**Background**

A grounds contractor trims long runs of low hedges beside roads and paths by hand, stooping, once for the side and once for the top. It wants a small battery-powered robot on four wheels, driven by remote control, that trims the top and one side in one pass.

**Goals**

- Top cut at any height from 360 to 440 mm above ground, changed remotely.
- Where no edging is in the way, at least 280 mm of the side, measured down from the top; no strip left at the corner.
- Edging up to 100 mm high at the hedge's foot stays uncut, whatever the top height.
- Hedges up to 240 mm thick, worked from both sides.
- Green twigs up to 6 mm, at 0.1 m/s or faster.
- 0.19 h of trimming from the contractor's packs: 11.1 V, 2.6 Ah, 106 x 35 x 26 mm, XT60 plug.

**Constraints**

- Works on firm ground 700 mm wide, measured from the trimmed face; wheels at least 50 mm from that face.
- Turns within a 1.2 m circle. Stands still when stopped on 5°.
- At most 15 kg. Stows in 850 x 600 x 650 mm.
- A hand may lean on the frame with 150 N; a stuck branch may hold each cutter back with 40 N.
- Hidden fence wire must not break the drive.
- Outdoors, with dew and wet clippings, but not rain.
- A stop button that works without software; everything stops if the radio link is lost.
- 20 a year, works cost up to €3,000 each, tooling up to €1,000 in all.
- The maker is a small machine builder with welding, machining, sheet-metal and printing equipment. Outside suppliers offer castings, mouldings, forgings, extrusions, springs, heat treatment, coatings and electronics.

**Design reasoning**

## What the hedge asks for

The two cuts lie at right angles and must cross at the corner. Both reach out past the wheels, so the loads on them arrive with a long lever. The worst is the hand: 150 N on the outermost frame member. At an estimated 12.3 kg the robot weighs 121 N, so a leaning hand outweighs it. On the mast it still doesn't tip it: it acts 50 mm outside the tyres' middles, so the centre of mass need lie only 150 x 50 / 121 = 62 mm inside them, and it lies much farther in.

## Two cuts, one corner

| Choice | Taken | Weighed against it | Why that loses |
|---|---|---|---|
| Cutter | reciprocating bar | spinning disc | needs over 280 mm diameter for the side, and a guard against thrown stones beside a path |
| Height | a lift for each cutter | one shared lift | with the top at 360, the side blade would end 33 mm above ground, inside the 100 mm edging |
| Lift | scissors round a push-rod actuator | posts in bushes | they also fit the height, but put ground shafts among clippings and need costly parallel bushes |
| Steering | skid | steered axle | at 35° lock the turning centre is 340 / tan 35° = 486 mm out; the blade tip adds 487, a 1.9 m circle |
| Overload | slip clutch | current limit alone | it can't absorb the energy of the spinning rotor |

The side cutter leads on the front lift and the top cutter follows on the rear one. With the lifts level, the side blade's gullets reach 13 mm above the top cut. The top blade's gullets reach 142 mm past the side cut, over half of a 240 mm hedge.

## Holding a cutter outside the wheels

A 20 x 40 profile carries the mast 200 mm beyond the front platform's edge. The hand gives 150 N x 200 mm = 30 N m. Over a section modulus of about 1.27 cm³ that is 24 MPa.

The actuator carries the vertical load: some 30 N of lifted parts and the hand's 150 N, against 500 N rated. It can't take the tilting moment, 150 N x 270 mm = 40 N m, so the scissors do. At full height their pivots are only 43.5 mm apart, which makes a couple of 930 N, about 560 N of it in the nearer plane of links. The 15 x 5 links bend with 12 N m; through the 8 mm hole that is 12,000 / 159 mm³ = 76 MPa, under a third of the 240 MPa at which 6061-T6 yields.

Cross bars tie the inner links into frames against drag along the hedge. They stand on the fixed side only, clear of the actuator. The rod pushes on the platform with its end and floats 3 mm each way in its block, so a swaying platform doesn't bend it. Every turning eye of the scissors has a replaceable polymer liner.

## Cutting twigs, surviving wire

I assume 10 N/mm² for green wood, so a 6 mm twig needs 28.3 mm² x 10 = 283 N. The gearmotor gives 4.0 N m at its current limit. On an 8 mm crank that is 500 N at mid stroke, the weakest point, and about 400 N after friction. The 16 mm stroke equals the fixed tooth pitch. The moving teeth have a pitch of 15.7, so distant gullets close at different moments.

At 430 rpm the blade makes 14.3 strokes a second. With edges 12 mm deep, the feed can reach 172 mm/s.

Wire stops the blade dead. A bronze cone inside the crank, pressed in with 730 N, then slips at 6 N m. Its 12° half angle exceeds the friction angle of about 10°, so it doesn't wedge. I estimate 970 N at the blade in the worst position. The crank pin overhangs its two bearings, and the front one sees 970 x 16.1 / 7 = 2.2 kN against a static rating of 2.6 kN. Friction a sixth higher uses that up, and a fifth higher wedges the cone; if damp or wear raises it so far in tests, cone angle and setting must change. The crank has these bearings so that the motor's shaft carries torque only.

The cutting force returns from fixed blade to drive plate through the mast at the side, and through a tail on the plate at the top. It needn't cross the thin platform.

## Narrow ground

Tyres 540 mm wide overall leave 62.5 mm to the trimmed face. Skidding an evenly loaded wheel at a friction of 1 takes 121 / 4 x 0.065 = 2.0 N m; the motors are rated at 2.0 and limited to 2.3. Both cutters held back take 80 x 0.065 / 4 = 1.3 N m a wheel on average, but they also pull the robot round toward the hedge. On 5° each wheel must hold 0.17 N m. Gearbox and motor friction is about 0.25 A x 0.93 N m/A = 0.23 N m, and relays short the motors whenever their power is cut.

## Twenty a year, almost no tooling

The tooling limit rules out dies and moulds. Most shapes come from flat sheet, bar and stock profile, and one rail serves all eight places.

| Pieces | Material | Process and what it asks |
|---|---|---|
| Deck, platforms, lift bases, brackets, cutter plates | aluminium 5052-H32, deck 4 mm, others 3 | laser; at most one bend, 4 mm inside radius |
| Scissor links | 6061-T6, 5 mm | laser, then reamed eyes |
| Drive links | mild steel S235, 3 mm | laser, then reamed eyes; painted |
| Push rods | hardened shaft steel | bought shafting with annealed ends, milled and tapped |
| Rails | 6061-T6 angle | sawn; slot and pivots milled in one set-up |
| Beam, mast, carriers | 6063-T6 profile | sawn, drilled where needed |
| Housings, saddles, rod blocks, cross bars, connecting rods | 6061-T6 | milled from bar |
| Wheel hubs | 6061-T6 | turned, hexagon milled |
| Pivot pins, cranks, wrist pins | stainless steel 303 | turned |
| Clutch cones and rings, drive bushes | phosphor bronze | turned |
| Slide shoes | acetal | milled |
| Crank covers | PA12 | powder printed, no mould |
| Blades | spring steel | laser from hardened strip, bevels ground |
| Blade spacers | stainless steel 420 | hardened and ground; they set 0.15 mm blade play |

Motors, actuators, wheels, bearings, guide blocks, profile fittings and the stop button are bought.

## Power, leads and stopping

Trimming takes about 115 W. Four fifths of a pack gives 11.1 x 2.6 x 0.8 / 115 = 0.20 h. A 30 A fuse protects the supply.

Wheel leads rise through grommets. The side cutter's lead follows mast and beam and hangs from the beam's far end, slack over the 100 mm lift; the top one hangs between the lifts. The stop button stands on the side away from the hedge. Its two contacts break the coils of two relays in series, which also drop when the link is lost. The cutters run only while the operator holds down a sprung switch on the remote control; when it is let go, the controller stops them. The cutter motors' terminals are potted against dew; the board is varnished after soldering, with its sockets and fuse holder masked.

## Assembly and service

Wheels go on the deck first. Each lift is built aside and screwed down, then the mast follows. Blades are stacked flat on their carriers and leave as one unit for sharpening. Cutter drives are built aside; the crank housing comes off four studs and bares the motor's screws. The battery sits on a hook-and-loop pad and lifts off for charging.

## Against the brief

| Target | Verdict |
|---|---|
| Top 360–440 mm | met: 348–448 |
| Side 280 mm, closed corner | met: 314 with lifts level; the corner opens if the side lift is over 13 mm lower |
| Edging 100 mm | met: blade end rises to 122 |
| Hedge 240 mm thick | met: 284 from both sides |
| 6 mm twigs | to be tested: 283 N needed, 400 available; also whether they find their way into 7 mm gullets |
| 0.1 m/s | met: up to 0.17 |
| 0.19 h | to be tested: 0.20 by estimate, a thin margin; if short, the cutters must run slower, as their feed allows |
| Strip 700, wheel gap 50 mm | met: 602.5 and 62.5 |
| 1.2 m circle | fits: 0.99 about the deck's middle; torque on grippy ground to be tested, since the wheels toward the hedge carry more than a quarter each |
| Standing on 5° | to be tested |
| 15 kg | met by estimate: 12.3 |
| Stowed size | met: 757 x 500 x 569 |
| Hand 150 N, drag 40 N | to be tested: beam and links bear the hand, but platform sheet, joints, drag and sway aren't proved |
| Fence wire | to be tested |
| Dew, clippings | to be tested |
| Stop and link loss | provided; to be tested |
| Cost, tooling | not costed, which must be done before release; sheet, bar, profile and printing serve them |

Weak spots still open:

- At full height, 0.1 mm of pivot play becomes about 0.6 mm at the side blade; cutting trials must judge it.
- The actuators report no position, so heights are set by eye. Without edging, the side lift is aimed 10 mm above level and may err by 23 mm either way; with edging, it runs to its upper stop.
- The top blades run 222 mm past their carrier and can flex up and down; the sag must be worked out, and the pressure strip on them thickened if needed, since a carrier reaching over the hedge would plough into the cut top.
- Two 6 mm twigs cut at the same instant need 566 N and may stall a cutter; the controller then backs it out. Cutting both takes a stronger motor; the contractor must say if that is wanted.
- With the lifts level, growth just above the finished top brushes the side cutter's push rod, and from about 60 mm up it meets the guide block. How tall it gets is a question for the contractor; if taller, the drive must be set back from the hedge.
- The tyres' middles stand 43 mm out from the gearboxes whose bearings carry them; that load, with the hand's, must be checked against the maker's limit.

Fingers need more care. A thin one fits a 9 mm gullet, so those of the fixed blades are 7 mm wide, which still lets a 6 mm twig in. Their blunt teeth run 24 mm past the edges, and behind the round noses the gaps are parallel for 20 mm. That is the distance ISO 13857 asks behind a slot of 6 to 8 mm, for people from 14 years up.

This stops a finger from the front only. On the moving blade's side the edges lie open, on the fixed blade's side a fingertip pressed into a gap meets them 1.5 mm in, and a child's finger reaches farther. There the held switch is the only safeguard: the operator must let go when anyone comes near, and how soon the blades then stand still is to be tested. That isn't enough: guards for both sides aren't in the model yet and must be designed.

design.py (build123d, millimetres) builds the pieces and their assembly, and ends with product, the parts list, where each made piece names the folder of its shop programs. Its other words: bodies: what moves as one, the first standing still; joins: how the copies of a body hold; joints: a tree, each at 0 in the pose drawn; loops: pins that close a linkage; rolls: how it runs on the floor; cables: drawn only; order: each copy with the way it comes from, and how far; show: about six seconds of the product at work; along: threaded on before the wire is fixed; yearly: how many are made in a year; spec: the ratings, loads, sizes and flows of such a product; drives: what moves each axis; tools: tool points with their payload. Part 1 of 3:

FILE: design.py
"""Remote-controlled two-face hedge trimming robot: skid-steered deck, two scissor lifts, two reciprocating cutters."""

import math
from collections import defaultdict

from build123d import *

# +x points at the hedge, and the robot cuts while it drives toward -y.

# ---- Standard sizes
CLEAR = {3: 3.4, 4: 4.5, 5: 5.5}  # clearance holes
PITCH = {3: 0.5, 4: 0.7, 5: 0.8}
CLINCH = {4: (5.4, 7.9), 5: (6.4, 8.7)}  # self-clinching nuts: shank, body
SOCKET_HEAD = {4: (7, 4, 3), 5: (8.5, 5, 4)}  # ISO 4762: diameter, height, key
BUTTON_HEAD = {3: (5.7, 1.65, 2), 4: (7.6, 2.2, 2.5), 5: (9.5, 2.75, 3)}  # ISO 7380: diameter, height, key
LOCK_NUT = {3: (5.5, 2.4, 4), 4: (7, 3.2, 5), 5: (8, 4.7, 6.2)}  # ISO 10511: flats, hexagon, height
STUD = 4  # flush studs, and the holes that they are pressed into
SPRING_PIN, SPRING_PIN_L = 4, 12  # ISO 8752, and its drilled holes
BEARING_BORE, BEARING_D, BEARING_RING, BEARING_W = 25, 37, 28.8, 7  # ball bearing 6805: bore, outside, outside of the inner ring, width
BEARING_GRIP, BOND = 0.02, 0.02  # interference of a pressed ring, play of one that retaining compound holds
DISC_D, DISC_BORE, DISC_T, DISC_H = 20, 10.2, 0.8, 0.94  # disc spring DIN 2093 B 20, pressed from its free height of 1.35
CIRCLIP_GROOVE, CIRCLIP_SLOT, CIRCLIP_T = 7.6, 0.9, 0.8  # DIN 471 for a shaft of 8
SHEET, BEND_R = 3, 4  # all brackets and plates but the deck

# ---- Chassis
DECK_W, DECK_L, DECK_T, DECK_TOP, DECK_R = 400, 500, 4, 102, 2
DECK_UNDER = DECK_TOP - DECK_T
WINDOW = (164, 164, 12)  # length, width and corner of a window under each lift, which the lift's base and rails bridge
TYRE_D, TYRE_W, TREAD, LUG_ROWS = 130, 60, 4, 18
RIM_D, RIM_LIP, RIM_W, SPOKES = 70, 76, 54, 6
TRACK, WHEELBASE, AXLE = 480, 340, TYRE_D / 2
RIM_WEB, HEX_AF, HEX_DEEP, HEX_PLAY = (-2, 4), 12, 5, 0.05  # 12 mm hexagon drive of model-car wheels
HUB_D, HUB_L, HUB_COLLAR, HUB_NECK, HUB_HEX = 20, 37, 18, 13.5, 8
HUB_SET, HUB_TAP = 9, 12  # place of the set screw, depth of the end thread
BRACKET_W, BRACKET_H, BRACKET_FOOT = 46, 51, 44
BRACKET_HOLES = [(-x, y) for x in (15, 39) for y in (-15, 15)]  # 24 x 30, from the deck's edge and the axle
GROMMET_HOLE, GROMMET_BORE, GROMMET_D, GROMMET_LIP = 16, 11, 19, 17.8  # the hole passes a six-pole plug edgewise, with its lead beside it
GROMMETS = {(1, -1): (137, -108), (1, 1): (137, 108), (-1, -1): (-184, -115), (-1, 1): (-184, 115)}

# ---- Wheel motors, 36 mm planetary: four M3 on a circle of 28. As on other rovers of this size, a wheel runs on its gearbox's bearings
PLANET_D, PLANET_L, PLANET_RING, PLANET_TAP, PLANET_BOSS, PLANET_BOSS_H = 36, 39.5, 28, 7, 22, 2.5
WHEEL_CAN_D, WHEEL_CAN, ENCODER_D, ENCODER_L = 28, 47, 30, 16
WHEEL_SHAFT_D, WHEEL_SHAFT_FLAT, WHEEL_SHAFT_L, WHEEL_FLAT_L = 8, 7, 20, 15
PLANET_HOLES = [(PLANET_RING / 2 * math.cos(math.radians(a)), PLANET_RING / 2 * math.sin(math.radians(a))) for a in (45, 135, 225, 315)]
BRACKET_BORE = PLANET_BOSS + 0.2
WHEEL_OUT = (TRACK - DECK_W) / 2 + SHEET  # from the gearbox's face to the middle of the tyre
HUB_BORE = WHEEL_SHAFT_L - (WHEEL_OUT + RIM_WEB[0] - HUB_L)  # the shaft's end stops on its floor

# ---- Cutter motors, 36 mm planetary with a 550 can, and the wheel motors' four M3. The can lies on the push rod's line
GEARBOX_L, CAN_D, CUTTER_CAN = 24, 35.4, 57
CAP_D, CAP_L, CAP_OVER, CAP_BOSS, CAP_SLEEVE = 37, 11, 6, 13, 30  # the end cap, its lap over the can, and the end of its lead's sleeve from the axis
SHAFT_D, SHAFT_FLAT, SHAFT_L, FLAT_L, BOSS_D, BOSS_H, BOSS_HOLE = 8, 7, 18, 12, 19, 5, 19.5
MOTOR_JOURNAL = 10  # how far a shaft is drawn into its gearbox
CAP_END = CAP_OVER - CAP_L - CUTTER_CAN - GEARBOX_L  # from the gearbox's face

LIFT_X, LIFT_Y, LIFT_PLATE = -10, 125, 200
LIFT_RANGE = (-36, 64)  # the actuator's stroke of 100
LINK_L, LINK_W, STAGE = 149, 15, 110.5  # between the end holes, width, height of one stage as drawn
LINK_T = 5  # the links carry the hedge's drag across their planes
SPREAD = math.sqrt(LINK_L**2 - STAGE**2)  # from the fixed to the sliding pivots
RAIL_L, RAIL_H, RAIL_FOOT, RAIL_Y = 176, 25, 20, 76  # RAIL_Y: inner face
PIVOT_H, RAIL_PIVOT, RAIL_STUD_X, RAIL_STUD_Y = 11.5, 78, 55, 12
SLOT_L, SLOT_W, SLOT_R = 100, 12, 3.5  # the slot lets the platform run 3.5 past the top of the actuator's stroke and over 4 past the bottom
SHOE_L, SHOE_PLAY, SHOE_R = 16, 0.06, 2
BUSH_D, BUSH_PLAY, BUSH_GRIP, BUSH_BORE, BUSH_FLANGE = 8, 0.04, 0.02, 5.3, 15  # play of the journal, interference of the spigot
LINER_D, LINER_T, LINK_BOSS = 10, 1, 17  # flanged polymer bushes for a shaft of 8 line every eye that turns; the link swells round them
LINERS = {"Link liner": 5.5, "Rail liner": 4}  # their lengths with the flange
LINK_GAP, END_PLAY = 1, 0.1  # between the layers; on each side of what runs on a bush
OUTER_Y = RAIL_Y - LINK_GAP  # outer faces of the two layers of links
INNER_Y = OUTER_Y - LINK_T - LINK_GAP
BUSHES = {  # the gap that its flange bridges, and the thickness of what runs on it, with the flange of its liner or shoe
    "Link bush": (LINK_GAP, LINK_T + LINER_T), "Short bush": (LINK_GAP, SHEET + LINER_T), "Long bush": (RAIL_Y - INNER_Y, SHEET + LINER_T)}
CROSS_BAR_W, CROSS_BAR_T, CROSS_BAR_L = 20, 10, 2 * (INNER_Y - LINK_T)  # on the fixed side only, clear of the actuator
CROSS_BAR_EDGE, CROSS_BAR_PIN = 5.5, 10  # from the pivot to its edge and to its spring pin
CROSS_BAR_TAP, CROSS_BAR_PIN_DEEP = 15, SPRING_PIN_L - LINK_T + 1
WASHER_D, WASHER_T = 15, 1
BASE_TOP = DECK_TOP + SHEET
PLATFORM_UNDER = BASE_TOP + 2 * (PIVOT_H + STAGE)
PLATFORM_TOP = PLATFORM_UNDER + SHEET
RAIL_STUDS = [(x * RAIL_STUD_X, y * (RAIL_Y + RAIL_STUD_Y)) for x in (-1, 1) for y in (-1, 1)]
BASE_SCREWS = [(x, y) for x in (-90, 90) for y in (-68, 68)]
REAR_WINDOW, REAR_WINDOW_AT = (80, 104, 12), (-46, 14)  # in the rear platform, behind the cutter's plate
ACTUATOR_X, ACT_MOTOR_X, ACT_MOTOR_D, ACT_TUBE, ACT_ROD = 30, 37, 36, 32, 20
ACT_GEAR_W, ACT_GEAR_H, ACT_MOTOR_H, ACT_TUBE_H, ACT_CAP, ACT_ROD_L, ACT_FOOT_W = 40, 28, 89, 182, 8, 170, 62
ACT_STUDS = [(x, y) for x in (-9, 46) for y in (-26, 26)]  # from the rod's axis
BLOCK_L, BLOCK_W, BLOCK_H, BLOCK_R, BLOCK_SCREW = 50, 34, 16, 4, 19
ROD_PIN, ROD_PIN_L, ROD_PIN_Z, ROD_FLOAT = 6, 40, 8, 3  # the rod's cross pin, and its float each way: more than the scissors sway
BLOCK_BORE, BLOCK_EYE = ACT_ROD + 2 * ROD_FLOAT, ROD_PIN + 1

# ---- Slotted profiles, series 20, slot 6
CELL, SLOT_OPEN, SLOT_LIP, SLOT_WIDE, SLOT_WALL, SLOT_DEEP, CORE_HOLE, PROFILE_R = 20, 6.2, 1.6, 11, 3.4, 6.1, 4.2, 1.5
BEAM_X, BEAM_L, BEAM_Y = -150, 430, -100  # left end, length, middle
MAST_X, MAST_Y, MAST_Z, MAST_L = BEAM_X + BEAM_L + CELL / 2, BEAM_Y - CELL / 2, 228, 325
BEAM_SCREWS = [(x, BEAM_Y + y) for x in (-90, 78) for y in (-CELL / 2, CELL / 2)]
CORNER, CORNER_WALL, CORNER_RIB, CORNER_HOLE = 28, 4.5, 2.5, 18

# ---- Cutters: x along the stroke from the plate's end, y from its motor side, z from its seat
PLATE_L, PLATE_H, PLATE_FLANGE, MOUNT_Y, PLATE_SCREWS = 155, 70, 24, -13, (62, 142)
CARRIER_X, CARRIER_L, CARRIER_Z, CARRIER_BORE, CARRIER_SUNK = 160, 215, 11, 9.2, 7
SADDLE_L, SADDLE_H, SADDLE_LIP, SADDLE_PLAY = 14, 29, 3, 0.2
SADDLE_W, SADDLE_BORE, SADDLE_SUNK = CELL + SADDLE_PLAY + 2 * SADDLE_LIP, 10, 5.5  # the screw's head is sunk under the carrier
TOP_SADDLE_L, TOP_SADDLE_PINS = 40, [(4, 7.5), (35, -7.5)]
TOP_SADDLE_Y = MOUNT_Y - SADDLE_PLAY / 2  # the carrier lies against its rear lip
TAIL_END, TAIL_R, TIE_SCREWS = 202, 3, (166, 194)  # the top plate's tail, screwed through that lip to the carrier
BLADE_Z, BLADE_T, BLADE_PLAY = CARRIER_Z + CELL, 1.5, 0.15
DRIVE_LINK_W, DRIVE_FLOAT = 14, 0.5  # the drive link turns on a bush at each end, and floats along them
DRIVE_BUSH_L = SHEET + 2 * DRIVE_FLOAT
MOTOR_X, ROD_Z = 22, BLADE_Z + 2 * BLADE_T + DRIVE_BUSH_L
GUIDE_X, GUIDE_L, GUIDE_W, GUIDE_H, GUIDE_AXIS, GUIDE_HOLES = 124, 68, 40, 26, 13, (46, 28)  # block SC10LUU with a polymer liner, behind the plate
ROD_D, ROD_Y = 10, SHEET + GUIDE_AXIS
HOUSING_D, HOUSING_PILOT, HOUSING_RELIEF, HOUSING_POCKET = 43, BOSS_D + 0.05, 35, 6.5  # centred on the motor's boss; pockets clear the motor's screws
HOUSING_NECK, HOUSING_CHANNEL, HOUSING_BLEND, HOUSING_EAR = 24, 17, 6.5, 10
HOUSING_STUDS = [(-14, -24.5), (-14, 24.5), (60, -19), (60, 19)]  # from the crank's axis
HOUSING_END, CHANNEL_X = HOUSING_STUDS[-1][0] + HOUSING_EAR / 2, (HOUSING_D + HOUSING_CHANNEL) / 2 + 0.5
REAR_Y = BOSS_H + 0.5  # the crank's two bearings lie side by side
FRONT_Y = REAR_Y + BEARING_W
HOUSING_TOP = FRONT_Y + BEARING_W
CRANK_D, CRANK_T, CRANK_FLOOR, THROW, PIN_END = 27.5, 1.5, 2, 8, 0.8  # its shoulder, the floor of its drum, and the pin beyond the circlip
CLUTCH_THREAD, CLUTCH_PITCH, CLUTCH_THREAD_L, CLUTCH_BORE = 22, 0.75, 4, 21.2
RING_L, RING_BORE, RING_PINS, RING_PIN_HOLE = 3.5, 10.5, 15, 2.5  # the ring that sets the clutch takes a pin spanner
CONE_D, CONE_L, CONE_ANGLE, CONE_NECK, CONE_NECK_L = 21, 7.5, 12, 10, 4  # the neck guides the disc springs
CONE_Y, CONE_PLAY = REAR_Y + RING_L + 2 * DISC_H, 0.1  # its D bore takes the motor's torque and none of the blade's force
WEB_Y = HOUSING_TOP + CRANK_T
CON_Y, CON_BUSH_L, PIN_D = WEB_Y + END_PLAY, 8, BUSH_D - BUSH_PLAY  # the connecting rod's two wrapped bushes, 8 x 10 x 8
CON_L, CON_EYE, CON_W, CON_T, CON_BLEND, PIN_FOOT_D = 42, 16, 9, 6, 6, 10
WRIST_X = MOTOR_X + math.sqrt(CON_L**2 - THROW**2)  # with the crank square to the stroke
ROD_L, ROD_TAIL, ROD_FLAT, ROD_TONGUE, ROD_HOLE = 148, 7, 3, 26, 128  # the hole from the wrist pin
SLEEVE_FOOT, SLEEVE_SEAT = CON_Y - DRIVE_FLOAT - ROD_Y - ROD_FLAT, CON_BUSH_L + 2 * DRIVE_FLOAT  # the wrist's bush floats along its pin
COVER_H, COVER_WALL, COVER_PLAY, COVER_LEG = 33, 1.5, 0.3, 18
COVER_LIP, COVER_LIP_END = 34, 8  # its lip over the front bearing's outer ring: the bore, and the end toward the neck
COVER_END, COVER_EAR, COVER_STUDS = GUIDE_X - GUIDE_L / 2 - MOTOR_X - 0.5, 11, [(36, -20.5), (36, 20.5)]  # from the crank's axis
TOOTH_PITCH, TOOTH_DEPTH, GULLET_W, TOOTH_CORNER, EDGE_LAND, EDGE_ANGLE = 16, 12, 9, 1, 0.2, 45  # the gullets are parallel: what gets in reaches the edges
MOVING_PITCH = 15.7  # staggers the teeth, so that the gullets shut one after the other, over 6 of the stroke's 16
GUARD, GUARD_GAP, GUARD_CORNER = 24, 7, 4  # the fixed blade's teeth run on, blunt; behind their round noses, 20 of a gap too narrow for a finger keep it from the edges
TOOTH_TIP, FIXED_BACK, MOVING_BACK, FIXED_TEETH, MOVING_TEETH, BLADE_CORNER = -37, -3, 25, 22, 21, 2
STAGGER = MOVING_TEETH * (TOOTH_PITCH - MOVING_PITCH) / 2  # the moving blade's first gullet
BLADE_SHIFT = TOOTH_PITCH / 2 + WRIST_X - MOTOR_X - CON_L  # the moving blade from the fixed one's root: their middle gullets line up at both dead centres
BLADE_WINDOW, BLADE_WINDOWS = (46, 13), range(68, 300, 56)  # they lighten the moving blade between the fixed blade's back and the spine
GUIDE_BOLTS = (36, 112, 214, 316)  # from the fixed blade's root; the first two hold in the carrier, and their tips find holes in its core
BLADE_SPACER_D, BLADE_SLOT_W, BLADE_SLOT_L = 8, 8.3, 2 * THROW + 5
STRIP_W, STRIP_T, STRIP_END, SPINE_W, SPINE_END = 16, 2, 16, 12, 10
LINK_HOLE, SPINE_HOLES = 22, (42, 170, 298)  # from the moving blade's root
SIDE_TOP, TOP_CUTTER_Y = 605, 70
CUTTERS = {  # seat on the machine, root of the fixed blade, places of the carrier's bolts
    "side": (Location(Plane((MAST_X + CELL / 2, MAST_Y - MOUNT_Y, SIDE_TOP), x_dir=(0, 0, -1), z_dir=(1, 0, 0))), 195, (210, 265)),
    "top": (Pos(LIFT_X - LIFT_PLATE / 2, TOP_CUTTER_Y, PLATFORM_TOP), 245, (168, 190)),
}
LEAD_TURN = {"side": 90, "top": 0}  # how each motor is turned on its screws: the side one's lead leaves toward the mast, away from the hedge

# ---- Electrics
BATTERY, BATTERY_AT, PAD = (35, 106, 26), (-138, -134), (32, 84, 2)
BOARD_W, BOARD_L, BOARD_T, BOARD_R, BOARD_AT, STANDOFF = 90, 170, 1.6, 3, (-156, 10), 10
BOARD_OFF = 5  # the outline's middle from that of the holes: the wheels' brake relays stand beyond the sockets
BOARD_HOLE, BOARD_HOLES = 3.2, [(x, y) for x in (-35, 35) for y in (-80, 0, 80)]
BOARD_TOP = DECK_TOP + STANDOFF + BOARD_T
SOCKET_X = 33  # the row of motor sockets on the board
WHEEL_SOCKETS = {(1, -1): -43, (-1, -1): -63, (1, 1): 43, (-1, 1): 63}
LIFT_SOCKETS, CUTTER_SOCKETS = {"front": -28, "rear": 28}, {"side": -11, "top": 11}
BATTERY_SOCKET, STOP_SOCKET, FUSE_AT, RELAYS_AT = (-14, -77), (-34, -13), (-4, -66), [(-17.8, -55), (-17.8, -37)]
PIN_X, LIFT_PITCH, CUTTER_PITCH, BATTERY_PITCH, RELAY_PITCH = SOCKET_X - 0.5, 3.96, 5, 7.2, 27.6  # pins of JST VH, XT30, XT60 and the relays' contacts
LIFT_PIN_HOLE, CUTTER_PIN_HOLE, BATTERY_PIN_HOLE, RELAY_PIN_HOLE, FUSE_PEG_HOLE = 1.7, 1.8, 4.5, 1.8, 2.4
WHEEL_PLUG, LIFT_PLUG, CUTTER_PLUG = (5.8, 17.4, 7, 10), (8.5, 7.9, 9.5, 16), (5.2, 10.2, 10, 17)  # x, y, socket's and plug's height
BATTERY_PLUG, STOP_PLUG = (15.6, 8.1, 16, 24), (5.8, 12.4, 7, 10)
LEAD_D, LEAD_Z, CLAMP = 5, 5, (10, 14, 1.2)  # cables, and the adhesive clamps that hold them on flat sheets: height of the cable, length, width, wall
CLIP_W, CLIP_T, CLIP_GAP, CLIP_HOLE, CLIP_REACH = 10, 1.2, 0.2, 4.4, 10.5  # the P-clips that hold them on the profiles; the reach from screw to cable
BATTERY_LEAD_D, SLEEVE_OUT = 3.6, 20  # the pack's leads; how far a potted lead's sleeve ends from the axis of motor or button
LEAD_Y, LANE_Y = -44, 15  # an actuator's cable beside its middle; the wheel cables between the lifts
STOP_AT, STOP_HOLE, STOP_D, STOP_HEAD, STOP_RISE, STOP_TRAVEL, STOP_DEEP, STOP_LEAD = (-175, 218), 22.3, 22, 30, 39, 5, 47, 24

ON = (Align.CENTER, Align.CENTER, Align.MIN)
UNDER = (Align.CENTER, Align.CENTER, Align.MAX)


def turned(outline):
    """The half section of a turned piece about z, from points (r, z)."""
    with BuildSketch(Plane.XZ) as half:
        Polygon(*outline, align=None)
    return half.sketch


def drilled(d, depth):
    """The half section of a blind hole from z = 0 downward, with the drill's point."""
    return [(0, 0), (d / 2, 0), (d / 2, -depth), (0, -depth - 0.3 * d)]


# ======== Chassis
def make_deck():
    with BuildPart() as deck:
        with BuildSketch():
            RectangleRounded(DECK_W, DECK_L, DECK_R)
            with Locations(*[(side * (DECK_W / 2 + x), end * WHEELBASE / 2 + y) for side, end in GROMMETS for x, y in BRACKET_HOLES]):
                Circle(CLEAR[3] / 2, mode=Mode.SUBTRACT)
            with Locations(*[(BOARD_AT[0] + x, BOARD_AT[1] + y) for x, y in BOARD_HOLES]):
                Circle(CLEAR[3] / 2, mode=Mode.SUBTRACT)
            with Locations(*[(LIFT_X + x, end * LIFT_Y + y) for end in (-1, 1) for x, y in BASE_SCREWS]):
                Circle(CLEAR[4] / 2, mode=Mode.SUBTRACT)
            with Locations((LIFT_X, -LIFT_Y), (LIFT_X, LIFT_Y)):
                RectangleRounded(*WINDOW, mode=Mode.SUBTRACT)
            with Locations(*GROMMETS.values()):
                Circle(GROMMET_HOLE / 2, mode=Mode.SUBTRACT)
            with Locations(STOP_AT):
                Circle(STOP_HOLE / 2, mode=Mode.SUBTRACT)
        extrude(amount=DECK_T)
    return deck.part


def bent_angle(plane, foot, height):
    """The section of a sheet with one bend, its outer corner at the origin: the foot along -x, the web along +y."""
    with BuildSketch(plane) as section:
        Polygon((0, 0), (0, height), (-SHEET, height), (-SHEET, SHEET), (-foot, SHEET), (-foot, 0), align=None)
        fillet(section.vertices().sort_by_distance((0, 0, 0))[0], BEND_R + SHEET)
        fillet(section.vertices().sort_by_distance((-SHEET, SHEET, 0))[0], BEND_R)
    return section.sketch


def make_motor_bracket():
    """The foot lies on z = 0, which seats under the deck."""
    axle = DECK_UNDER - AXLE
    with BuildPart() as bracket:
        extrude(bent_angle(Plane.XZ, BRACKET_FOOT, BRACKET_H), amount=BRACKET_W / 2, both=True)
        with Locations(*BRACKET_HOLES):
            Cylinder(CLEAR[3] / 2, SHEET, align=ON, mode=Mode.SUBTRACT)
        with BuildSketch(Plane.YZ):
            with Locations((0, axle)):
                Circle(BRACKET_BORE / 2)
                with Locations(*PLANET_HOLES):
                    Circle(CLEAR[3] / 2)
        extrude(amount=-SHEET, mode=Mode.SUBTRACT)
    return bracket.part


def make_wheel_hub():
    """z = 0 is the motor's end; the set screw comes from +y."""
    corner = HEX_AF / math.sqrt(3)
    with BuildPart() as hub:
        revolve(turned([(0, 0), (HUB_D / 2 - 0.5, 0), (HUB_D / 2, 0.5), (HUB_D / 2, HUB_COLLAR), (HUB_NECK / 2, HUB_COLLAR + (HUB_D - HUB_NECK) / 2),
                        (HUB_NECK / 2, HUB_L - 0.75), (HUB_NECK / 2 - 0.75, HUB_L), (0, HUB_L)]), Axis.Z)
        with BuildSketch(Plane.XY.offset(HUB_L)):
            Circle(HUB_D / 2)
            RegularPolygon(corner - HEX_PLAY, 6, mode=Mode.SUBTRACT)
        extrude(amount=-HUB_HEX, mode=Mode.SUBTRACT)
        revolve(turned([(0, 0), (WHEEL_SHAFT_D / 2 + 0.4, 0), (WHEEL_SHAFT_D / 2, 0.4), (WHEEL_SHAFT_D / 2, HUB_BORE), (0, HUB_BORE)]), Axis.Z, mode=Mode.SUBTRACT)
        revolve(turned([(r, HUB_L + z) for r, z in drilled(4, HUB_TAP)]), Axis.Z, mode=Mode.SUBTRACT)
        with BuildSketch(Plane.XZ):
            with Locations((0, HUB_SET)):
                Circle(2)
        extrude(amount=-HUB_D / 2, mode=Mode.SUBTRACT)
    return hub.part


def make_tyre():
    """Balloon tyre with staggered lugs, about z."""
    outer, seat, half = TYRE_D / 2, RIM_D / 2, TYRE_W / 2

    def section(crown, side, bead, shoulder):
        with BuildSketch(Plane.XZ) as drawn:
            Polygon((seat, -bead), (RIM_LIP / 2, -bead), (outer - 22, -side), (crown, -side), (crown, side), (outer - 22, side), (RIM_LIP / 2, bead), (seat, bead), align=None)
            fillet(drawn.vertices().group_by(Axis.X)[-1], shoulder)
        return drawn.sketch

    def lug(z, wide, long, slant):
        with BuildPart() as block:
            with BuildSketch(Plane.YZ.offset(outer - 14)):
                with Locations((0, z)):
                    Rectangle(wide, long, rotation=slant)
            extrude(amount=16)
            extrude(section(outer - 0.3, half, RIM_W / 2 - 2, 17), amount=wide, both=True, mode=Mode.INTERSECT)
        return block.part

    lugs = [(lug(hand * z, wide, long, hand * slant), (turn + hand / 4) * 360 / LUG_ROWS) for hand in (-1, 1) for z, wide, long, slant, turn in ((6.5, 9.5, 9, 25, 0.1), (25, 11, 19, 10, 0.6))]
    with BuildPart() as tyre:
        revolve(section(outer - TREAD, half - 1.5, RIM_W / 2 - 2, 15), Axis.Z)
        for block, turn in lugs:
            with PolarLocations(0, LUG_ROWS, turn):
                add(block)
        revolve(section(outer - TREAD - 3, half - 4.5, RIM_W / 2 - 6, 12), Axis.Z, mode=Mode.SUBTRACT)
    return tyre.part


def make_rim():
    """Deep-dish rim with six spokes; +z is the outer side."""
    seat, half = RIM_D / 2, RIM_W / 2
    with BuildPart() as rim:
        revolve(turned([(seat - 2, -half), (RIM_LIP / 2, -half), (RIM_LIP / 2, 2 - half), (seat, 2 - half), (seat, half - 2), (RIM_LIP / 2, half - 2), (RIM_LIP / 2, half + 1), (seat - 1, half + 1), (seat - 2, half - 2)]), Axis.Z)
        with BuildSketch(Plane.XZ) as spoke:
            Polygon((8, RIM_WEB[0] - 3), (seat - 1, 8), (seat - 1, 20), (8, RIM_WEB[1]), align=None)
        with PolarLocations(0, SPOKES):
            add(extrude(spoke.sketch, amount=3.5, both=True, mode=Mode.PRIVATE))
        with Locations((0, 0, RIM_WEB[1])):
            Cylinder(11, RIM_WEB[1] - RIM_WEB[0] + HEX_DEEP, align=UNDER)
        with BuildSketch(Plane.XY.offset(RIM_WEB[0])):
            RegularPolygon(HEX_AF / 2, 6, major_radius=False)
        extrude(amount=-HEX_DEEP, mode=Mode.SUBTRACT)
        Cylinder(2.1, RIM_W, mode=Mode.SUBTRACT)
    return rim.part


def lead_sleeve(z, out=SLEEVE_OUT):
    """The sleeve of a potted lead, which leaves along +x."""
    with BuildPart() as spout:
        with BuildSketch(Plane.YZ):
            with Locations((0, z)):
                Circle(LEAD_D / 2 + 1.5)
        extrude(amount=out)
    return spout.part


def make_wheel_motor():
    """The gearbox's face lies on z = 0, and the shaft turns about z."""
    end = -PLANET_L - WHEEL_CAN
    with BuildPart() as motor:
        Cylinder(PLANET_D / 2, PLANET_L, align=UNDER)
        Cylinder(WHEEL_CAN_D / 2, -end, align=UNDER)
        with Locations((0, 0, end)):
            Cylinder(ENCODER_D / 2, ENCODER_L, align=UNDER)  # the encoder's sealed cap
        fillet(motor.edges().group_by(Axis.Z)[0], 2)
        add(lead_sleeve(end - ENCODER_L / 2))
        with Locations(*PLANET_HOLES):
            Cylinder(1.5, PLANET_TAP, align=UNDER, mode=Mode.SUBTRACT)
        Cylinder(PLANET_BOSS / 2, PLANET_BOSS_H, align=ON)
        Cylinder(WHEEL_SHAFT_D / 2 + 0.03, 2 * MOTOR_JOURNAL, mode=Mode.SUBTRACT)
    return motor.part


def make_cutter_motor():
    """The gearbox's face lies on z = 0, and the shaft turns about z. The terminals are potted under the end cap, whose sleeve grips the lead's sheath."""
    with BuildPart() as motor:
        Cylinder(PLANET_D / 2, GEARBOX_L, align=UNDER)
        Cylinder(CAN_D / 2, GEARBOX_L + CUTTER_CAN, align=UNDER)
        with Locations((0, 0, CAP_END)):
            Cylinder(CAP_D / 2, CAP_L, align=ON)
            fillet(motor.edges().group_by(Axis.Z)[0], 1)
            Cylinder(CAP_BOSS / 2, 1.5, align=UNDER)  # over the rear bearing
        add(lead_sleeve(CAP_END + CAP_L / 2, CAP_SLEEVE))
        with Locations(*PLANET_HOLES):
            Cylinder(1.5, PLANET_TAP, align=UNDER, mode=Mode.SUBTRACT)
        Cylinder(BOSS_D / 2, BOSS_H, align=ON)
        Cylinder(SHAFT_D / 2 + 0.03, 2 * MOTOR_JOURNAL, mode=Mode.SUBTRACT)
    return motor.part


def d_shaft(d, flat, length, flat_length):
    """A motor's shaft, its flat toward +y."""
    with BuildPart() as shaft:
        with Locations((0, 0, length)):
            Cylinder(d / 2 - 0.015, length + MOTOR_JOURNAL - 0.1, align=UNDER)
        chamfer(shaft.edges().group_by(Axis.Z)[-1], 0.6)
        with Locations((0, flat, length)):
            Box(d, d, flat_length, align=UNDER, mode=Mode.SUBTRACT)
    return shaft.part


def make_wheel_motor_shaft():
    return d_shaft(WHEEL_SHAFT_D, WHEEL_SHAFT_FLAT, WHEEL_SHAFT_L, WHEEL_FLAT_L)


def make_cutter_motor_shaft():
    return d_shaft(SHAFT_D, SHAFT_FLAT, SHAFT_L, FLAT_L)


# ======== Lifts
def lift_plate(*patterns, window=False):
    with BuildPart() as plate:
        with BuildSketch():
            RectangleRounded(LIFT_PLATE, LIFT_PLATE, DECK_R)
            if window:
                with Locations(REAR_WINDOW_AT):
                    RectangleRounded(*REAR_WINDOW, mode=Mode.SUBTRACT)
            for points, d in ((RAIL_STUDS, STUD), *patterns):
                with Locations(*points):
                    Circle(d / 2, mode=Mode.SUBTRACT)
        extrude(amount=SHEET)
    return plate.part


BLOCK_SCREWS = [(ACTUATOR_X + x, 0) for x in (-BLOCK_SCREW, BLOCK_SCREW)]
TOP_CUTTER_SCREWS = [(x - LIFT_PLATE / 2, TOP_CUTTER_Y + MOUNT_Y - LIFT_Y) for x in (*PLATE_SCREWS, *CUTTERS["top"][2])]
TOP_CUTTER_PINS = [(CARRIER_X + x - LIFT_PLATE / 2, TOP_CUTTER_Y + TOP_SADDLE_Y - LIFT_Y + y) for x, y in TOP_SADDLE_PINS]


def make_lift_base():
    return lift_plate(([(ACTUATOR_X + x, y) for x, y in ACT_STUDS], STUD), (BASE_SCREWS, CLINCH[4][0]))


def make_front_platform():
    return lift_plate((BLOCK_SCREWS, CLEAR[4]), ([(x - LIFT_X, y + LIFT_Y) for x, y in BEAM_SCREWS], CLEAR[5]))


def make_rear_platform():
    return lift_plate((BLOCK_SCREWS, CLEAR[4]), (TOP_CUTTER_SCREWS, CLINCH[5][0]), (TOP_CUTTER_PINS, SPRING_PIN), window=True)


def make_lift_rail():
    """Angle 25 x 20 x 3."""
    # A pivot hole at each end lets one piece serve all eight places
    with BuildPart() as rail:
        with BuildSketch(Plane.YZ):
            Polygon((0, 0), (RAIL_FOOT, 0), (RAIL_FOOT, SHEET), (SHEET, SHEET), (SHEET, RAIL_H), (0, RAIL_H), align=None)
        extrude(amount=RAIL_L / 2, both=True)
        with BuildSketch(Plane.XZ):
            with Locations((0, PIVOT_H)):
                RectangleRounded(SLOT_L, SLOT_W, SLOT_R)
                with GridLocations(2 * RAIL_PIVOT, 0, 2, 1):
                    Circle(LINER_D / 2)
        extrude(amount=-SHEET, mode=Mode.SUBTRACT)
        with Locations((-RAIL_STUD_X, RAIL_STUD_Y), (RAIL_STUD_X, RAIL_STUD_Y)):
            Cylinder(CLEAR[4] / 2, SHEET, align=ON, mode=Mode.SUBTRACT)
    return rail.part


def make_slide_shoe():
    """Spreads a sliding pivot's load along the rail's slot; its flange keeps the washer off the rail."""
    with BuildPart() as shoe:
        with BuildSketch():
            RectangleRounded(SHOE_L, SLOT_W - SHOE_PLAY, SHOE_R)
        extrude(amount=SHEET)
        with BuildSketch(Plane.XY.offset(SHEET)):
            RectangleRounded(SHOE_L, BUSH_FLANGE, SHOE_R)
        extrude(amount=LINER_T)
        Hole(BUSH_D / 2)
    return shoe.part


def make_outer_link():
    """Carries a bush at the rail, and runs on two others, in liners."""
    with BuildPart() as link:
        with BuildSketch() as plan:
            with Locations((LINK_L / 2, 0)):
                SlotCenterToCenter(LINK_L, LINK_W)
            with Locations((LINK_L / 2, 0), (LINK_L, 0)):
                Circle(LINK_BOSS / 2)
            fillet(plan.vertices().filter_by(lambda v: v.X > LINK_W and abs(abs(v.Y) - LINK_W / 2) < 0.01), LINK_BOSS)
            with Locations((LINK_L / 2, 0), (LINK_L, 0)):
                Circle(LINER_D / 2, mode=Mode.SUBTRACT)
            Circle(BUSH_D / 2, mode=Mode.SUBTRACT)
        extrude(amount=LINK_T)
    return link.part


def make_inner_link():
    """Carries three bushes, and is pinned to a cross bar."""
    with BuildPart() as link:
        with BuildSketch():
            with Locations((LINK_L / 2, 0)):
                SlotCenterToCenter(LINK_L, LINK_W)
                with GridLocations(LINK_L / 2, 0, 3, 1):
                    Circle(BUSH_D / 2, mode=Mode.SUBTRACT)
            with Locations((CROSS_BAR_PIN, 0)):
                Circle(SPRING_PIN / 2, mode=Mode.SUBTRACT)
        extrude(amount=LINK_T)
    return link.part


def make_liner(length):
    """Its flange seats on z = 0."""
    bore, outside, foot = BUSH_D / 2, LINER_D / 2, LINER_T - length
    with BuildPart() as liner:
        revolve(turned([(bore, foot), (outside - 0.45, foot), (outside, foot + 0.8), (outside, 0), (BUSH_FLANGE / 2, 0), (BUSH_FLANGE / 2, LINER_T),
                        (bore + 0.3, LINER_T), (bore, LINER_T - 0.3)]), Axis.Z)
    return liner.part


def bush_outline(gap, runner):
    """A hollow stainless pin: spigot, flange and journal; the flange lies on the link at z = 0."""
    bore, spigot, journal = BUSH_BORE / 2, (BUSH_D + BUSH_GRIP) / 2, (BUSH_D - BUSH_PLAY) / 2
    foot, flange, top = 0.3 - LINK_T, gap - END_PLAY, gap + runner + END_PLAY
    return [(bore, foot), (spigot - 0.3, foot), (spigot, foot + 0.3), (spigot, 0), (BUSH_FLANGE / 2, 0),
            (BUSH_FLANGE / 2, flange), (journal, flange), (journal, top - 0.3), (journal - 0.3, top), (bore, top)]


def pivot_bush(name):
    with BuildPart() as bush:
        revolve(turned(bush_outline(*BUSHES[name])), Axis.Z)
    return bush.part


def make_link_bush():
    return pivot_bush("Link bush")


def make_short_bush():
    return pivot_bush("Short bush")


def make_long_bush():
    """Its flange bridges the outer layer of links."""
    return pivot_bush("Long bush")


def make_cross_bar():
    """Screwed and pinned to two inner links, it makes a portal of them: they neither sway apart nor turn alone. The pivot's axis is z."""
    with BuildPart() as bar:
        with Locations((CROSS_BAR_W / 2 - CROSS_BAR_EDGE, 0)):
            Box(CROSS_BAR_W, CROSS_BAR_T, CROSS_BAR_L)
        for end in (-1, 1):
            for x, d, depth in ((0, 5, CROSS_BAR_TAP), (CROSS_BAR_PIN, SPRING_PIN, CROSS_BAR_PIN_DEEP)):
                revolve(turned([(x + r, end * (CROSS_BAR_L / 2 + z)) for r, z in drilled(d, depth)]), Axis((x, 0, 0), (0, 0, 1)), mode=Mode.SUBTRACT)
    return bar.part


def make_actuator_gearbox():
    """Flat foot and spur gear case; z = 0 is its seat, under the rod's axis."""
    with BuildPart() as case:
        with BuildSketch():
            with Locations((ACT_MOTOR_X / 2, 0)):
                RectangleRounded(ACT_MOTOR_X + ACT_GEAR_W - 6, ACT_FOOT_W + 2, 5)
            with Locations(*ACT_STUDS):
                Circle(CLEAR[4] / 2, mode=Mode.SUBTRACT)
        extrude(amount=SHEET)
        with BuildSketch():
            with Locations((ACT_MOTOR_X / 2, 0)):
                RectangleRounded(ACT_MOTOR_X + ACT_GEAR_W, ACT_GEAR_W, 14)
        extrude(amount=ACT_GEAR_H)
        fillet(case.edges().group_by(Axis.Z)[-1], 2)
        with Locations(Location((ACT_MOTOR_X + ACT_GEAR_W / 2, 0, ACT_GEAR_H / 2), (0, 90, 0))):
            Cylinder(4.5, 8)  # cable sleeve
    return case.part


def make_actuator_tube():
    with BuildPart() as tube:
        with BuildSketch(Plane.XY.offset(ACT_GEAR_H)):
            RectangleRounded(ACT_TUBE, ACT_TUBE, 10)
            Circle(ACT_ROD / 2 + 2, mode=Mode.SUBTRACT)
        extrude(amount=ACT_TUBE_H - ACT_GEAR_H)
    return tube.part


def make_actuator_cap():
    """Guide bush and wiper."""
    with BuildPart() as cap:
        with BuildSketch(Plane.XY.offset(ACT_TUBE_H)):
            RectangleRounded(ACT_TUBE, ACT_TUBE, 10)
        extrude(amount=ACT_CAP)
        fillet(cap.edges().group_by(Axis.Z)[-1], 2)
        with Locations((0, 0, ACT_TUBE_H)):
            Cylinder(ACT_ROD / 2 + 0.1, ACT_CAP, align=ON, mode=Mode.SUBTRACT)
    return cap.part


def make_actuator_motor():
    with BuildPart() as motor:
        with Locations((ACT_MOTOR_X, 0, ACT_GEAR_H)):
            Cylinder(ACT_MOTOR_D / 2, ACT_MOTOR_H - ACT_GEAR_H, align=ON)
        fillet(motor.edges().group_by(Axis.Z)[-1], 2.5)
    return motor.part


def make_actuator_rod():
    """z = 0 is the middle of its cross hole."""
    with BuildPart() as rod:
        with Locations((0, 0, ROD_PIN_Z)):
            Cylinder(ACT_ROD / 2, ACT_ROD_L, align=UNDER)
        chamfer(rod.edges().group_by(Axis.Z)[-1], 1)
        Cylinder(ROD_PIN / 2, ACT_ROD + 2, rotation=(90, 0, 0), mode=Mode.SUBTRACT)
    return rod.part


def make_rod_block():
    """The platform lies on z = 0, and on the rod's end. The rod and its pin float in the block, which only draws the platform down."""
    with BuildPart() as block:
        with BuildSketch():
            RectangleRounded(BLOCK_L, BLOCK_W, BLOCK_R)
            Circle(BLOCK_BORE / 2, mode=Mode.SUBTRACT)
            with GridLocations(2 * BLOCK_SCREW, 0, 2, 1):
                Circle(2, mode=Mode.SUBTRACT)
        extrude(amount=-BLOCK_H)
        with BuildSketch(Plane.XZ):
            with Locations((0, -ROD_PIN_Z)):
                SlotCenterToCenter(2 * ROD_FLOAT, BLOCK_EYE)
        extrude(amount=BLOCK_W / 2, both=True, mode=Mode.SUBTRACT)
    return block.part


# ======== Profiles
def profile_section(cells):
    """A slotted profile 20 x 20 or 40 x 20, its long side along x."""
    half, floor = CELL / 2, SLOT_WIDE / 2 - (SLOT_DEEP - SLOT_WALL)
    side = [(SLOT_OPEN / 2, half), (SLOT_OPEN / 2, half - SLOT_LIP), (SLOT_WIDE / 2, half - SLOT_LIP), (SLOT_WIDE / 2, half - SLOT_WALL), (floor, half - SLOT_DEEP)]
    slot = [(-x, y) for x, y in side] + side[::-1]
    with BuildSketch() as section:
        RectangleRounded(cells * CELL, CELL, PROFILE_R)
        for k in range(cells):
            with Locations(((k - (cells - 1) / 2) * CELL, 0)):
                Circle(CORE_HOLE / 2, mode=Mode.SUBTRACT)
                for turn in [0, 180] + [90] * (k == 0) + [270] * (k == cells - 1):
                    Polygon(*slot, align=None, rotation=turn, mode=Mode.SUBTRACT)
        if cells == 2:
            quarter = [(SLOT_DEEP, floor), (half - SLOT_WIDE / 2 - 1.7, SLOT_DEEP), (half - SLOT_WIDE / 2 - 1.7, half - 1.8)]
            upper = quarter + [(-x, y) for x, y in quarter[::-1]]
            Polygon(*upper, *[(-x, -y) for x, y in upper], align=None, mode=Mode.SUBTRACT)
    return section.sketch


def profile(cells, length, holes=(), cross_holes=(), sunk_holes=()):
    """A length of profile along x from the origin. Holes through its core locate the screws of what it carries."""
    with BuildPart() as bar:
        extrude(Plane.YZ * profile_section(cells), amount=length, dir=(1, 0, 0))
        for place in [*(Pos(x, 0) for x in holes), *(Location((x, 0, 0), (90, 0, 0)) for x in cross_holes)]:
            with Locations(place):
                Cylinder(CLEAR[5] / 2, CELL, mode=Mode.SUBTRACT)
        for x in sunk_holes:
            with Locations((x, 0, CELL / 2)):
                CounterBoreHole(CLEAR[5] / 2, CARRIER_BORE / 2, CARRIER_SUNK)
    return bar.part


MAST_HOLES = [SIDE_TOP - MAST_Z - x for x in (*PLATE_SCREWS, *CUTTERS["side"][2])]
BLADE_HOLES = {name: [root + x - CARRIER_X for x in GUIDE_BOLTS[:2]] for name, (_, root, _) in CUTTERS.items()}
CARRIER_HOLES = {name: [x - CARRIER_X for x in bolts] for name, (_, _, bolts) in CUTTERS.items()}


def make_beam():
    return profile(2, BEAM_L)


def make_mast():
    return profile(1, MAST_L, MAST_HOLES)


def make_side_carrier():
    return profile(1, CARRIER_L, BLADE_HOLES["side"], cross_holes=CARRIER_HOLES["side"])


def make_top_carrier():
    return profile(1, CARRIER_L, BLADE_HOLES["top"], sunk_holes=CARRIER_HOLES["top"])


def make_corner_bracket():
    """Die-cast gusset for series 20; its legs lie along x and z."""
    with BuildPart() as corner:
        with BuildSketch(Plane.XZ):
            Polygon((0, 0), (CORNER, 0), (CORNER, CORNER_WALL), (CORNER_WALL, CORNER), (0, CORNER), align=None)
        extrude(amount=CELL / 2, both=True)
        with Locations((CORNER_WALL, 0, CORNER_WALL)):
            Box(CORNER, CELL - 2 * CORNER_RIB, CORNER, align=(Align.MIN, Align.CENTER, Align.MIN), mode=Mode.SUBTRACT)
        with Locations((CORNER_HOLE, 0, 0), Location((0, 0, CORNER_HOLE), (0, 90, 0))):
            Cylinder(CLEAR[5] / 2, CORNER_WALL, align=ON, mode=Mode.SUBTRACT)
    return corner.part


def make_side_saddle():
    """Stands the side carrier off the mast. The bolt across its lips stays in reach under the blades."""
    with BuildPart() as saddle:
        Box(SADDLE_L, SADDLE_W, SADDLE_H, align=ON)
        with Locations((0, 0, CARRIER_Z)):
            Box(SADDLE_L, CELL + SADDLE_PLAY, SADDLE_H, align=ON, mode=Mode.SUBTRACT)
            CounterBoreHole(CLEAR[5] / 2, SADDLE_BORE / 2, SADDLE_SUNK)
        with Locations((0, 0, CARRIER_Z + CELL / 2)):
            Cylinder(CLEAR[5] / 2, SADDLE_W, rotation=(90, 0, 0), mode=Mode.SUBTRACT)
    return saddle.part


def make_top_saddle():
    """Seats the top carrier on its whole width, from x = 0. Its lips take the hedge's drag on the blade, and two spring pins pass it to the platform."""
    with BuildPart() as saddle:
        Box(TOP_SADDLE_L, SADDLE_W, SADDLE_H, align=(Align.MIN, Align.CENTER, Align.MIN))
        with BuildSketch(Plane.XY.offset(CARRIER_Z)):
            Rectangle(TOP_SADDLE_L, CELL + SADDLE_PLAY, align=(Align.MIN, Align.CENTER))
            with Locations((SADDLE_L, 0)):
                Rectangle(TOP_SADDLE_L, SADDLE_W, align=(Align.MIN, Align.MAX))
        extrude(amount=SADDLE_H, mode=Mode.SUBTRACT)
        with BuildSketch():
            with Locations(*[(x, MOUNT_Y - TOP_SADDLE_Y) for x in CARRIER_HOLES["top"]]):
                Circle(CLEAR[5] / 2)
            with Locations(*TOP_SADDLE_PINS):
                Circle(SPRING_PIN / 2)
        extrude(amount=CARRIER_Z, mode=Mode.SUBTRACT)
        with BuildSketch(Plane.XZ):
            with Locations(*[(x - CARRIER_X, CARRIER_Z + CELL / 2) for x in TIE_SCREWS]):
                Circle(CLEAR[5] / 2)
        extrude(amount=-SADDLE_W / 2, mode=Mode.SUBTRACT)
    return saddle.part


def sleeve(d, bore, length):
    with BuildPart() as ring:
        Cylinder(d / 2, length, align=ON)
        Hole(bore / 2)
    return ring.part


# ======== Cutters
def plate_openings():
    """The holes in a cutter plate's web, as (x, z) and diameter: for the motor, and for the guide block's screws."""
    return [([(MOTOR_X, ROD_Z)], BOSS_HOLE), ([(MOTOR_X + x, ROD_Z + z) for x, z in PLANET_HOLES], CLEAR[3]),
            ([(GUIDE_X + i * GUIDE_HOLES[0] / 2, ROD_Z + k * GUIDE_HOLES[1] / 2) for i in (-1, 1) for k in (-1, 1)], CLEAR[5])]


def plate_tail():
    """The top plate's tail in (x, z): as high as the carrier, behind which it hides."""
    with BuildSketch() as tail:
        Polygon((PLATE_L - CELL, CARRIER_Z - TAIL_R - 1), (PLATE_L, CARRIER_Z - TAIL_R - 1), (PLATE_L, CARRIER_Z), (TAIL_END, CARRIER_Z), (TAIL_END, BLADE_Z),
                (PLATE_L, BLADE_Z), (PLATE_L, BLADE_Z + TAIL_R + 1), (PLATE_L - CELL, BLADE_Z + TAIL_R + 1), align=None)
        fillet(tail.vertices().filter_by(lambda v: CARRIER_Z - 0.01 < v.Y < BLADE_Z + 0.01), TAIL_R)
        with Locations(*[(x, CARRIER_Z + CELL / 2) for x in TIE_SCREWS]):
            Circle(CLEAR[5] / 2, mode=Mode.SUBTRACT)
    return tail.sketch


PLATE_STUDS = [(MOTOR_X + x, ROD_Z + z) for x, z in HOUSING_STUDS + COVER_STUDS]


def cutter_plate(tail):
    with BuildPart() as plate:
        extrude(bent_angle(Plane((0, SHEET, 0), x_dir=(0, 1, 0), z_dir=(1, 0, 0)), PLATE_FLANGE + SHEET, PLATE_H), amount=PLATE_L, dir=(1, 0, 0))
        if tail:
            extrude(Plane.XZ * plate_tail(), amount=SHEET, dir=(0, 1, 0))
        with Locations(*[(x, MOUNT_Y) for x in PLATE_SCREWS]):
            Cylinder(CLEAR[5] / 2, SHEET, align=ON, mode=Mode.SUBTRACT)
        with BuildSketch(Plane.XZ):
            for points, d in (*plate_openings(), (PLATE_STUDS, STUD)):
                with Locations(*points):
                    Circle(d / 2)
        extrude(amount=-SHEET, mode=Mode.SUBTRACT)
    return plate.part


def make_cutter_plate():
    """The mast ties it to the side carrier."""
    return cutter_plate(tail=False)


def make_top_cutter_plate():
    """Its tail ties it to the top carrier, so that the cutting force doesn't pass through the platform."""
    return cutter_plate(tail=True)


def housing_plan(neck=HOUSING_NECK, end=HOUSING_END, ears=False):
    """The ring round the bearings and the neck along the push rod."""
    with BuildSketch() as plan:
        Circle(HOUSING_D / 2)
        Rectangle(end, neck, align=(Align.MIN, Align.CENTER))
        if ears:
            for x, y in HOUSING_STUDS:
                root = Vector(max(x, 0), 0)
                SlotCenterPoint((root + (x, y)) / 2, (x, y), HOUSING_EAR)
        fillet(plan.vertices().filter_by(lambda v: v.X < end - 1 and (abs(abs(v.Y) - neck / 2) < 0.01 or abs(math.hypot(v.X, v.Y) - HOUSING_D / 2) < 0.01) and abs(v.Y) > 1), HOUSING_BLEND)
    return plan.sketch


def make_crank_housing():
    """Leads the blade's force from the crank into the plate, and stiffens that as far as the guide block; z = 0 is the motor's face.
    It comes off its four studs with crank and bearings in it, and bares the motor's screws."""
    seat, pilot = (BEARING_D - BEARING_GRIP) / 2, HOUSING_PILOT / 2
    with BuildPart() as housing:
        extrude(Plane.XY.offset(SHEET) * housing_plan(), amount=HOUSING_TOP - SHEET)
        extrude(Plane.XY.offset(SHEET) * housing_plan(ears=True), amount=SHEET)
        revolve(turned([(0, SHEET), (pilot + 0.3, SHEET), (pilot, SHEET + 0.3), (pilot, BOSS_H), (HOUSING_RELIEF / 2, BOSS_H), (HOUSING_RELIEF / 2, REAR_Y),
                        (seat, REAR_Y), (seat, HOUSING_TOP - 0.5), (seat + 0.5, HOUSING_TOP), (0, HOUSING_TOP)]), Axis.Z, mode=Mode.SUBTRACT)
        with BuildSketch():
            SlotCenterPoint((HOUSING_END, 0), (CHANNEL_X, 0), HOUSING_CHANNEL)
            for points, d in ((PLANET_HOLES, HOUSING_POCKET), (HOUSING_STUDS, CLEAR[4])):
                with Locations(*points):
                    Circle(d / 2)
        extrude(amount=HOUSING_TOP, mode=Mode.SUBTRACT)
    return housing.part


def cone_radius(z):
    """Of the clutch's cone, and of its seat in the crank."""
    return CONE_D / 2 - (z - CONE_Y) * math.tan(math.radians(CONE_ANGLE))


def crank_outline():
    """The half section of the drum's outside, from the motor's end."""
    r = (BEARING_BORE - BOND) / 2
    return [(r - 0.3, REAR_Y), (r, REAR_Y + 0.3), (r, HOUSING_TOP), (CRANK_D / 2, HOUSING_TOP), (CRANK_D / 2, WEB_Y)]


def crank_seat():
    """The half section of the drum's inside, beyond the thread."""
    floor = WEB_Y - CRANK_FLOOR
    return [(CLUTCH_BORE / 2, CONE_Y - (CLUTCH_BORE - CONE_D) / 2 / math.tan(math.radians(CONE_ANGLE))), (cone_radius(floor), floor)]


def crank_pin_outline():
    """The half section of the crank pin with its circlip's groove, from the web."""
    r, groove = PIN_D / 2, CON_Y + CON_BUSH_L + END_PLAY
    top = groove + CIRCLIP_SLOT + PIN_END
    return [(r, WEB_Y), (r, groove), (CIRCLIP_GROOVE / 2, groove), (CIRCLIP_GROOVE / 2, groove + CIRCLIP_SLOT), (r, groove + CIRCLIP_SLOT), (r, top - 0.2), (r - 0.2, top)]


def make_crank():
    """A drum in two bearings of its own, with the slip clutch inside; z = 0 is the motor's face, and the pin lies toward +y."""
    seat, pin, thread_end = crank_seat(), crank_pin_outline(), REAR_Y + CLUTCH_THREAD_L
    with BuildPart() as crank:
        revolve(turned([(CLUTCH_THREAD / 2, REAR_Y), *crank_outline(), (0, WEB_Y), (0, seat[-1][1]), *seat[::-1], (CLUTCH_BORE / 2, thread_end), (CLUTCH_THREAD / 2, thread_end)]), Axis.Z)
        with Locations((0, THROW)):
            add(revolve(turned([(0, WEB_Y), *pin, (0, pin[-1][1])]), Axis.Z, mode=Mode.PRIVATE))
    return crank.part

def cone_bore():
    with BuildSketch() as bore:
        Circle((SHAFT_D + CONE_PLAY) / 2)
        with Locations((0, SHAFT_FLAT - SHAFT_D / 2 + CONE_PLAY / 2)):
            Rectangle(SHAFT_D, SHAFT_D, align=(Align.CENTER, Align.MIN), mode=Mode.SUBTRACT)
    return bore.sketch


def cone_outline():
    """The half section of neck and cone, from the motor's end."""
    foot, top = CONE_Y - CONE_NECK_L, CONE_Y + CONE_L
    return [(CONE_NECK / 2, foot), (CONE_NECK / 2, CONE_Y), (CONE_D / 2, CONE_Y), (cone_radius(top), top)]


def make_clutch_cone():
    """The motor's shaft turns it, and it turns the crank by friction: two disc springs press it in with 730 N, and it slips at 6 N m."""
    outline = cone_outline()
    with BuildPart() as cone:
        revolve(turned([(0, outline[0][1]), *outline, (0, outline[-1][1])]), Axis.Z)
        extrude(cone_bore(), amount=WEB_Y, mode=Mode.SUBTRACT)
    return cone.part


def make_clutch_ring():
    """It is screwed in, with thread lock, until the clutch slips at its torque on the bench."""
    with BuildPart() as ring:
        Cylinder(CLUTCH_THREAD / 2, RING_L, align=ON)
        chamfer(ring.edges().group_by(Axis.Z)[-1], 0.5)
        Hole(RING_BORE / 2)
        with GridLocations(RING_PINS, 0, 2, 1):
            Hole(RING_PIN_HOLE / 2)
    return ring.part


def make_disc_spring():
    """As it sits, its outer edge on z = 0."""
    with BuildPart() as disc:
        revolve(turned([(DISC_D / 2, 0), (DISC_D / 2, DISC_T), (DISC_BORE / 2, DISC_H), (DISC_BORE / 2, DISC_H - DISC_T)]), Axis.Z)
    return disc.part


SLEEVE_OUTLINE = [(BUSH_BORE / 2, 0), (PIN_FOOT_D / 2, 0), (PIN_FOOT_D / 2, SLEEVE_FOOT), (PIN_D / 2, SLEEVE_FOOT), (PIN_D / 2, SLEEVE_FOOT + SLEEVE_SEAT - 0.3),
                  (PIN_D / 2 - 0.3, SLEEVE_FOOT + SLEEVE_SEAT), (BUSH_BORE / 2, SLEEVE_FOOT + SLEEVE_SEAT)]


def make_pin_sleeve():
    """The wrist pin, clamped to the push rod; its bush finds its own place between shoulder and washer."""
    with BuildPart() as pin:
        revolve(turned(SLEEVE_OUTLINE), Axis.Z)
    return pin.part


def make_crank_cover():
    """Shuts in crank, connecting rod and wrist. It lies on the housing's ring, straddles its neck with two legs on the plate at z = 0, and ends at the guide block.
    Its lip keeps the bearings in their seat."""
    plan, legs = housing_plan(HOUSING_NECK + 2 * (COVER_PLAY + COVER_WALL), COVER_END), COVER_STUDS[0][0]
    with BuildPart() as cover:
        extrude(plan, amount=COVER_H)
        fillet(cover.edges().group_by(Axis.Z)[-1], COVER_WALL)
        with BuildSketch():
            with Locations((legs, 0)):
                SlotCenterToCenter(2 * COVER_STUDS[1][1], COVER_EAR, rotation=90)
            with Locations(*COVER_STUDS):
                Circle(CLEAR[4] / 2, mode=Mode.SUBTRACT)
        extrude(amount=SHEET)
        extrude(offset(plan, -COVER_WALL, mode=Mode.PRIVATE), amount=COVER_H - COVER_WALL, mode=Mode.SUBTRACT)
        for way, align, high in ((-1, Align.MAX, HOUSING_TOP - SHEET), (1, Align.MIN, SHEET + COVER_PLAY)):  # it clears the housing's ring, and its ears
            with Locations((legs + way * COVER_LEG / 2, 0)):
                Box(COVER_END, HOUSING_D + 2, high, align=(align, Align.CENTER, Align.MIN), mode=Mode.SUBTRACT)
        with BuildSketch(Plane.XY.offset(HOUSING_TOP - SHEET)):
            Circle(HOUSING_D / 2)
            Circle(COVER_LIP / 2, mode=Mode.SUBTRACT)
            with Locations((COVER_LIP_END, 0)):
                Rectangle(HOUSING_D, HOUSING_D, align=(Align.MIN, Align.CENTER), mode=Mode.SUBTRACT)
        extrude(amount=COVER_WALL)
        with BuildSketch(Plane.YZ.offset(COVER_END)):
            SlotCenterToCenter(2 * GUIDE_AXIS, ROD_D + 1.5, rotation=90)  # it comes down over the push rod
        extrude(amount=-2 * COVER_WALL, mode=Mode.SUBTRACT)
    return cover.part


def con_rod_outline():
    with BuildSketch() as outline:
        with Locations((0, 0), (CON_L, 0)):
            Circle(CON_EYE / 2)
        with Locations((CON_L / 2, 0)):
            Rectangle(CON_L, CON_W)
        fillet(outline.vertices().filter_by(lambda v: abs(abs(v.Y) - CON_W / 2) < 0.01), CON_BLEND)
    return outline.sketch


def make_connecting_rod():
    with BuildPart() as rod:
        extrude(con_rod_outline(), amount=CON_T)
        with Locations((0, 0), (CON_L, 0)):
            Hole(LINER_D / 2)  # seats of the wrapped bushes
        chamfer(rod.edges().group_by(Axis.Z)[-1].filter_by(GeomType.CIRCLE).filter_by(lambda e: abs(e.radius - LINER_D / 2) < 0.01), 0.3)
    return rod.part


def make_rod_bush():
    # The joint of its strip is left off
    with BuildPart() as bush:
        Cylinder(LINER_D / 2, CON_BUSH_L, align=ON)
        Hole(BUSH_D / 2)
        chamfer(bush.edges().filter_by(GeomType.CIRCLE), 0.2)
    return bush.part


def make_push_rod():
    """Chromed hardened shaft 10 h6 with annealed ends, along x from the wrist pin: a flat for the pin's sleeve, and a tongue for the drive link."""
    with BuildPart() as rod:
        with BuildSketch(Plane.YZ.offset(-ROD_TAIL)):
            Circle(ROD_D / 2)
        extrude(amount=ROD_L)
        chamfer(rod.edges().filter_by(GeomType.CIRCLE), 0.5)
        with Locations((0, ROD_FLAT + ROD_D / 2, 0)):
            Box(2 * ROD_TAIL, ROD_D, ROD_D, mode=Mode.SUBTRACT)
        with Locations((ROD_L - ROD_TAIL - ROD_TONGUE / 2, 0, 0)):
            Box(ROD_TONGUE, ROD_D, ROD_D, align=UNDER, mode=Mode.SUBTRACT)
        Cylinder(2.5, ROD_D + 2, rotation=(90, 0, 0), mode=Mode.SUBTRACT)
        with Locations((ROD_HOLE, 0)):
            Cylinder(2.5, ROD_D + 2, mode=Mode.SUBTRACT)
    return rod.part


def flat_bar(width, thickness, end, places, d):
    """A strip along x with a hole at each place."""
    with BuildPart() as bar:
        with BuildSketch():
            with Locations(((places[0] + places[-1]) / 2, 0)):
                RectangleRounded(places[-1] - places[0] + 2 * end, width, 2)
            with Locations(*[(x, 0) for x in places]):
                Circle(d / 2, mode=Mode.SUBTRACT)
        extrude(amount=thickness)
    return bar.part


def drive_link_eyes(name):
    return WRIST_X + ROD_HOLE, CUTTERS[name][1] + BLADE_SHIFT + LINK_HOLE


def drive_link(name):
    """Pinned at both ends, it passes the stroke on and lets push rod and blade keep their own guides."""
    rod, knife = drive_link_eyes(name)
    with BuildPart() as link:
        with BuildSketch():
            with Locations(((rod + knife) / 2, 0)):
                SlotCenterToCenter(knife - rod, DRIVE_LINK_W)
            with Locations((rod, 0), (knife, 0)):
                Circle(BUSH_D / 2, mode=Mode.SUBTRACT)
        extrude(amount=SHEET)
    return link.part


def make_side_drive_link():
    return drive_link("side")


def make_top_drive_link():
    return drive_link("top")


def make_drive_bush():
    return sleeve(BUSH_D - BUSH_PLAY, BUSH_BORE, DRIVE_BUSH_L)


def make_blade_spine():
    return flat_bar(SPINE_W, SHEET, SPINE_END, SPINE_HOLES, CLEAR[4])


def make_pressure_strip():
    return flat_bar(STRIP_W, STRIP_T, STRIP_END, GUIDE_BOLTS, CLEAR[5])


def make_blade_spacer():
    """Hardened; it guides the moving blade, and its ground thickness sets the play between the blades."""
    return sleeve(BLADE_SPACER_D, BUSH_BORE, BLADE_T + BLADE_PLAY)


def gullet(z, width, foot, end):
    """One gap between two teeth about x = 0, from the centre of its foot to that of its other end."""
    with BuildSketch(Plane.XY.offset(z)) as gap:
        SlotCenterPoint((0, (foot + end) / 2), (0, foot), width)
    return gap.sketch
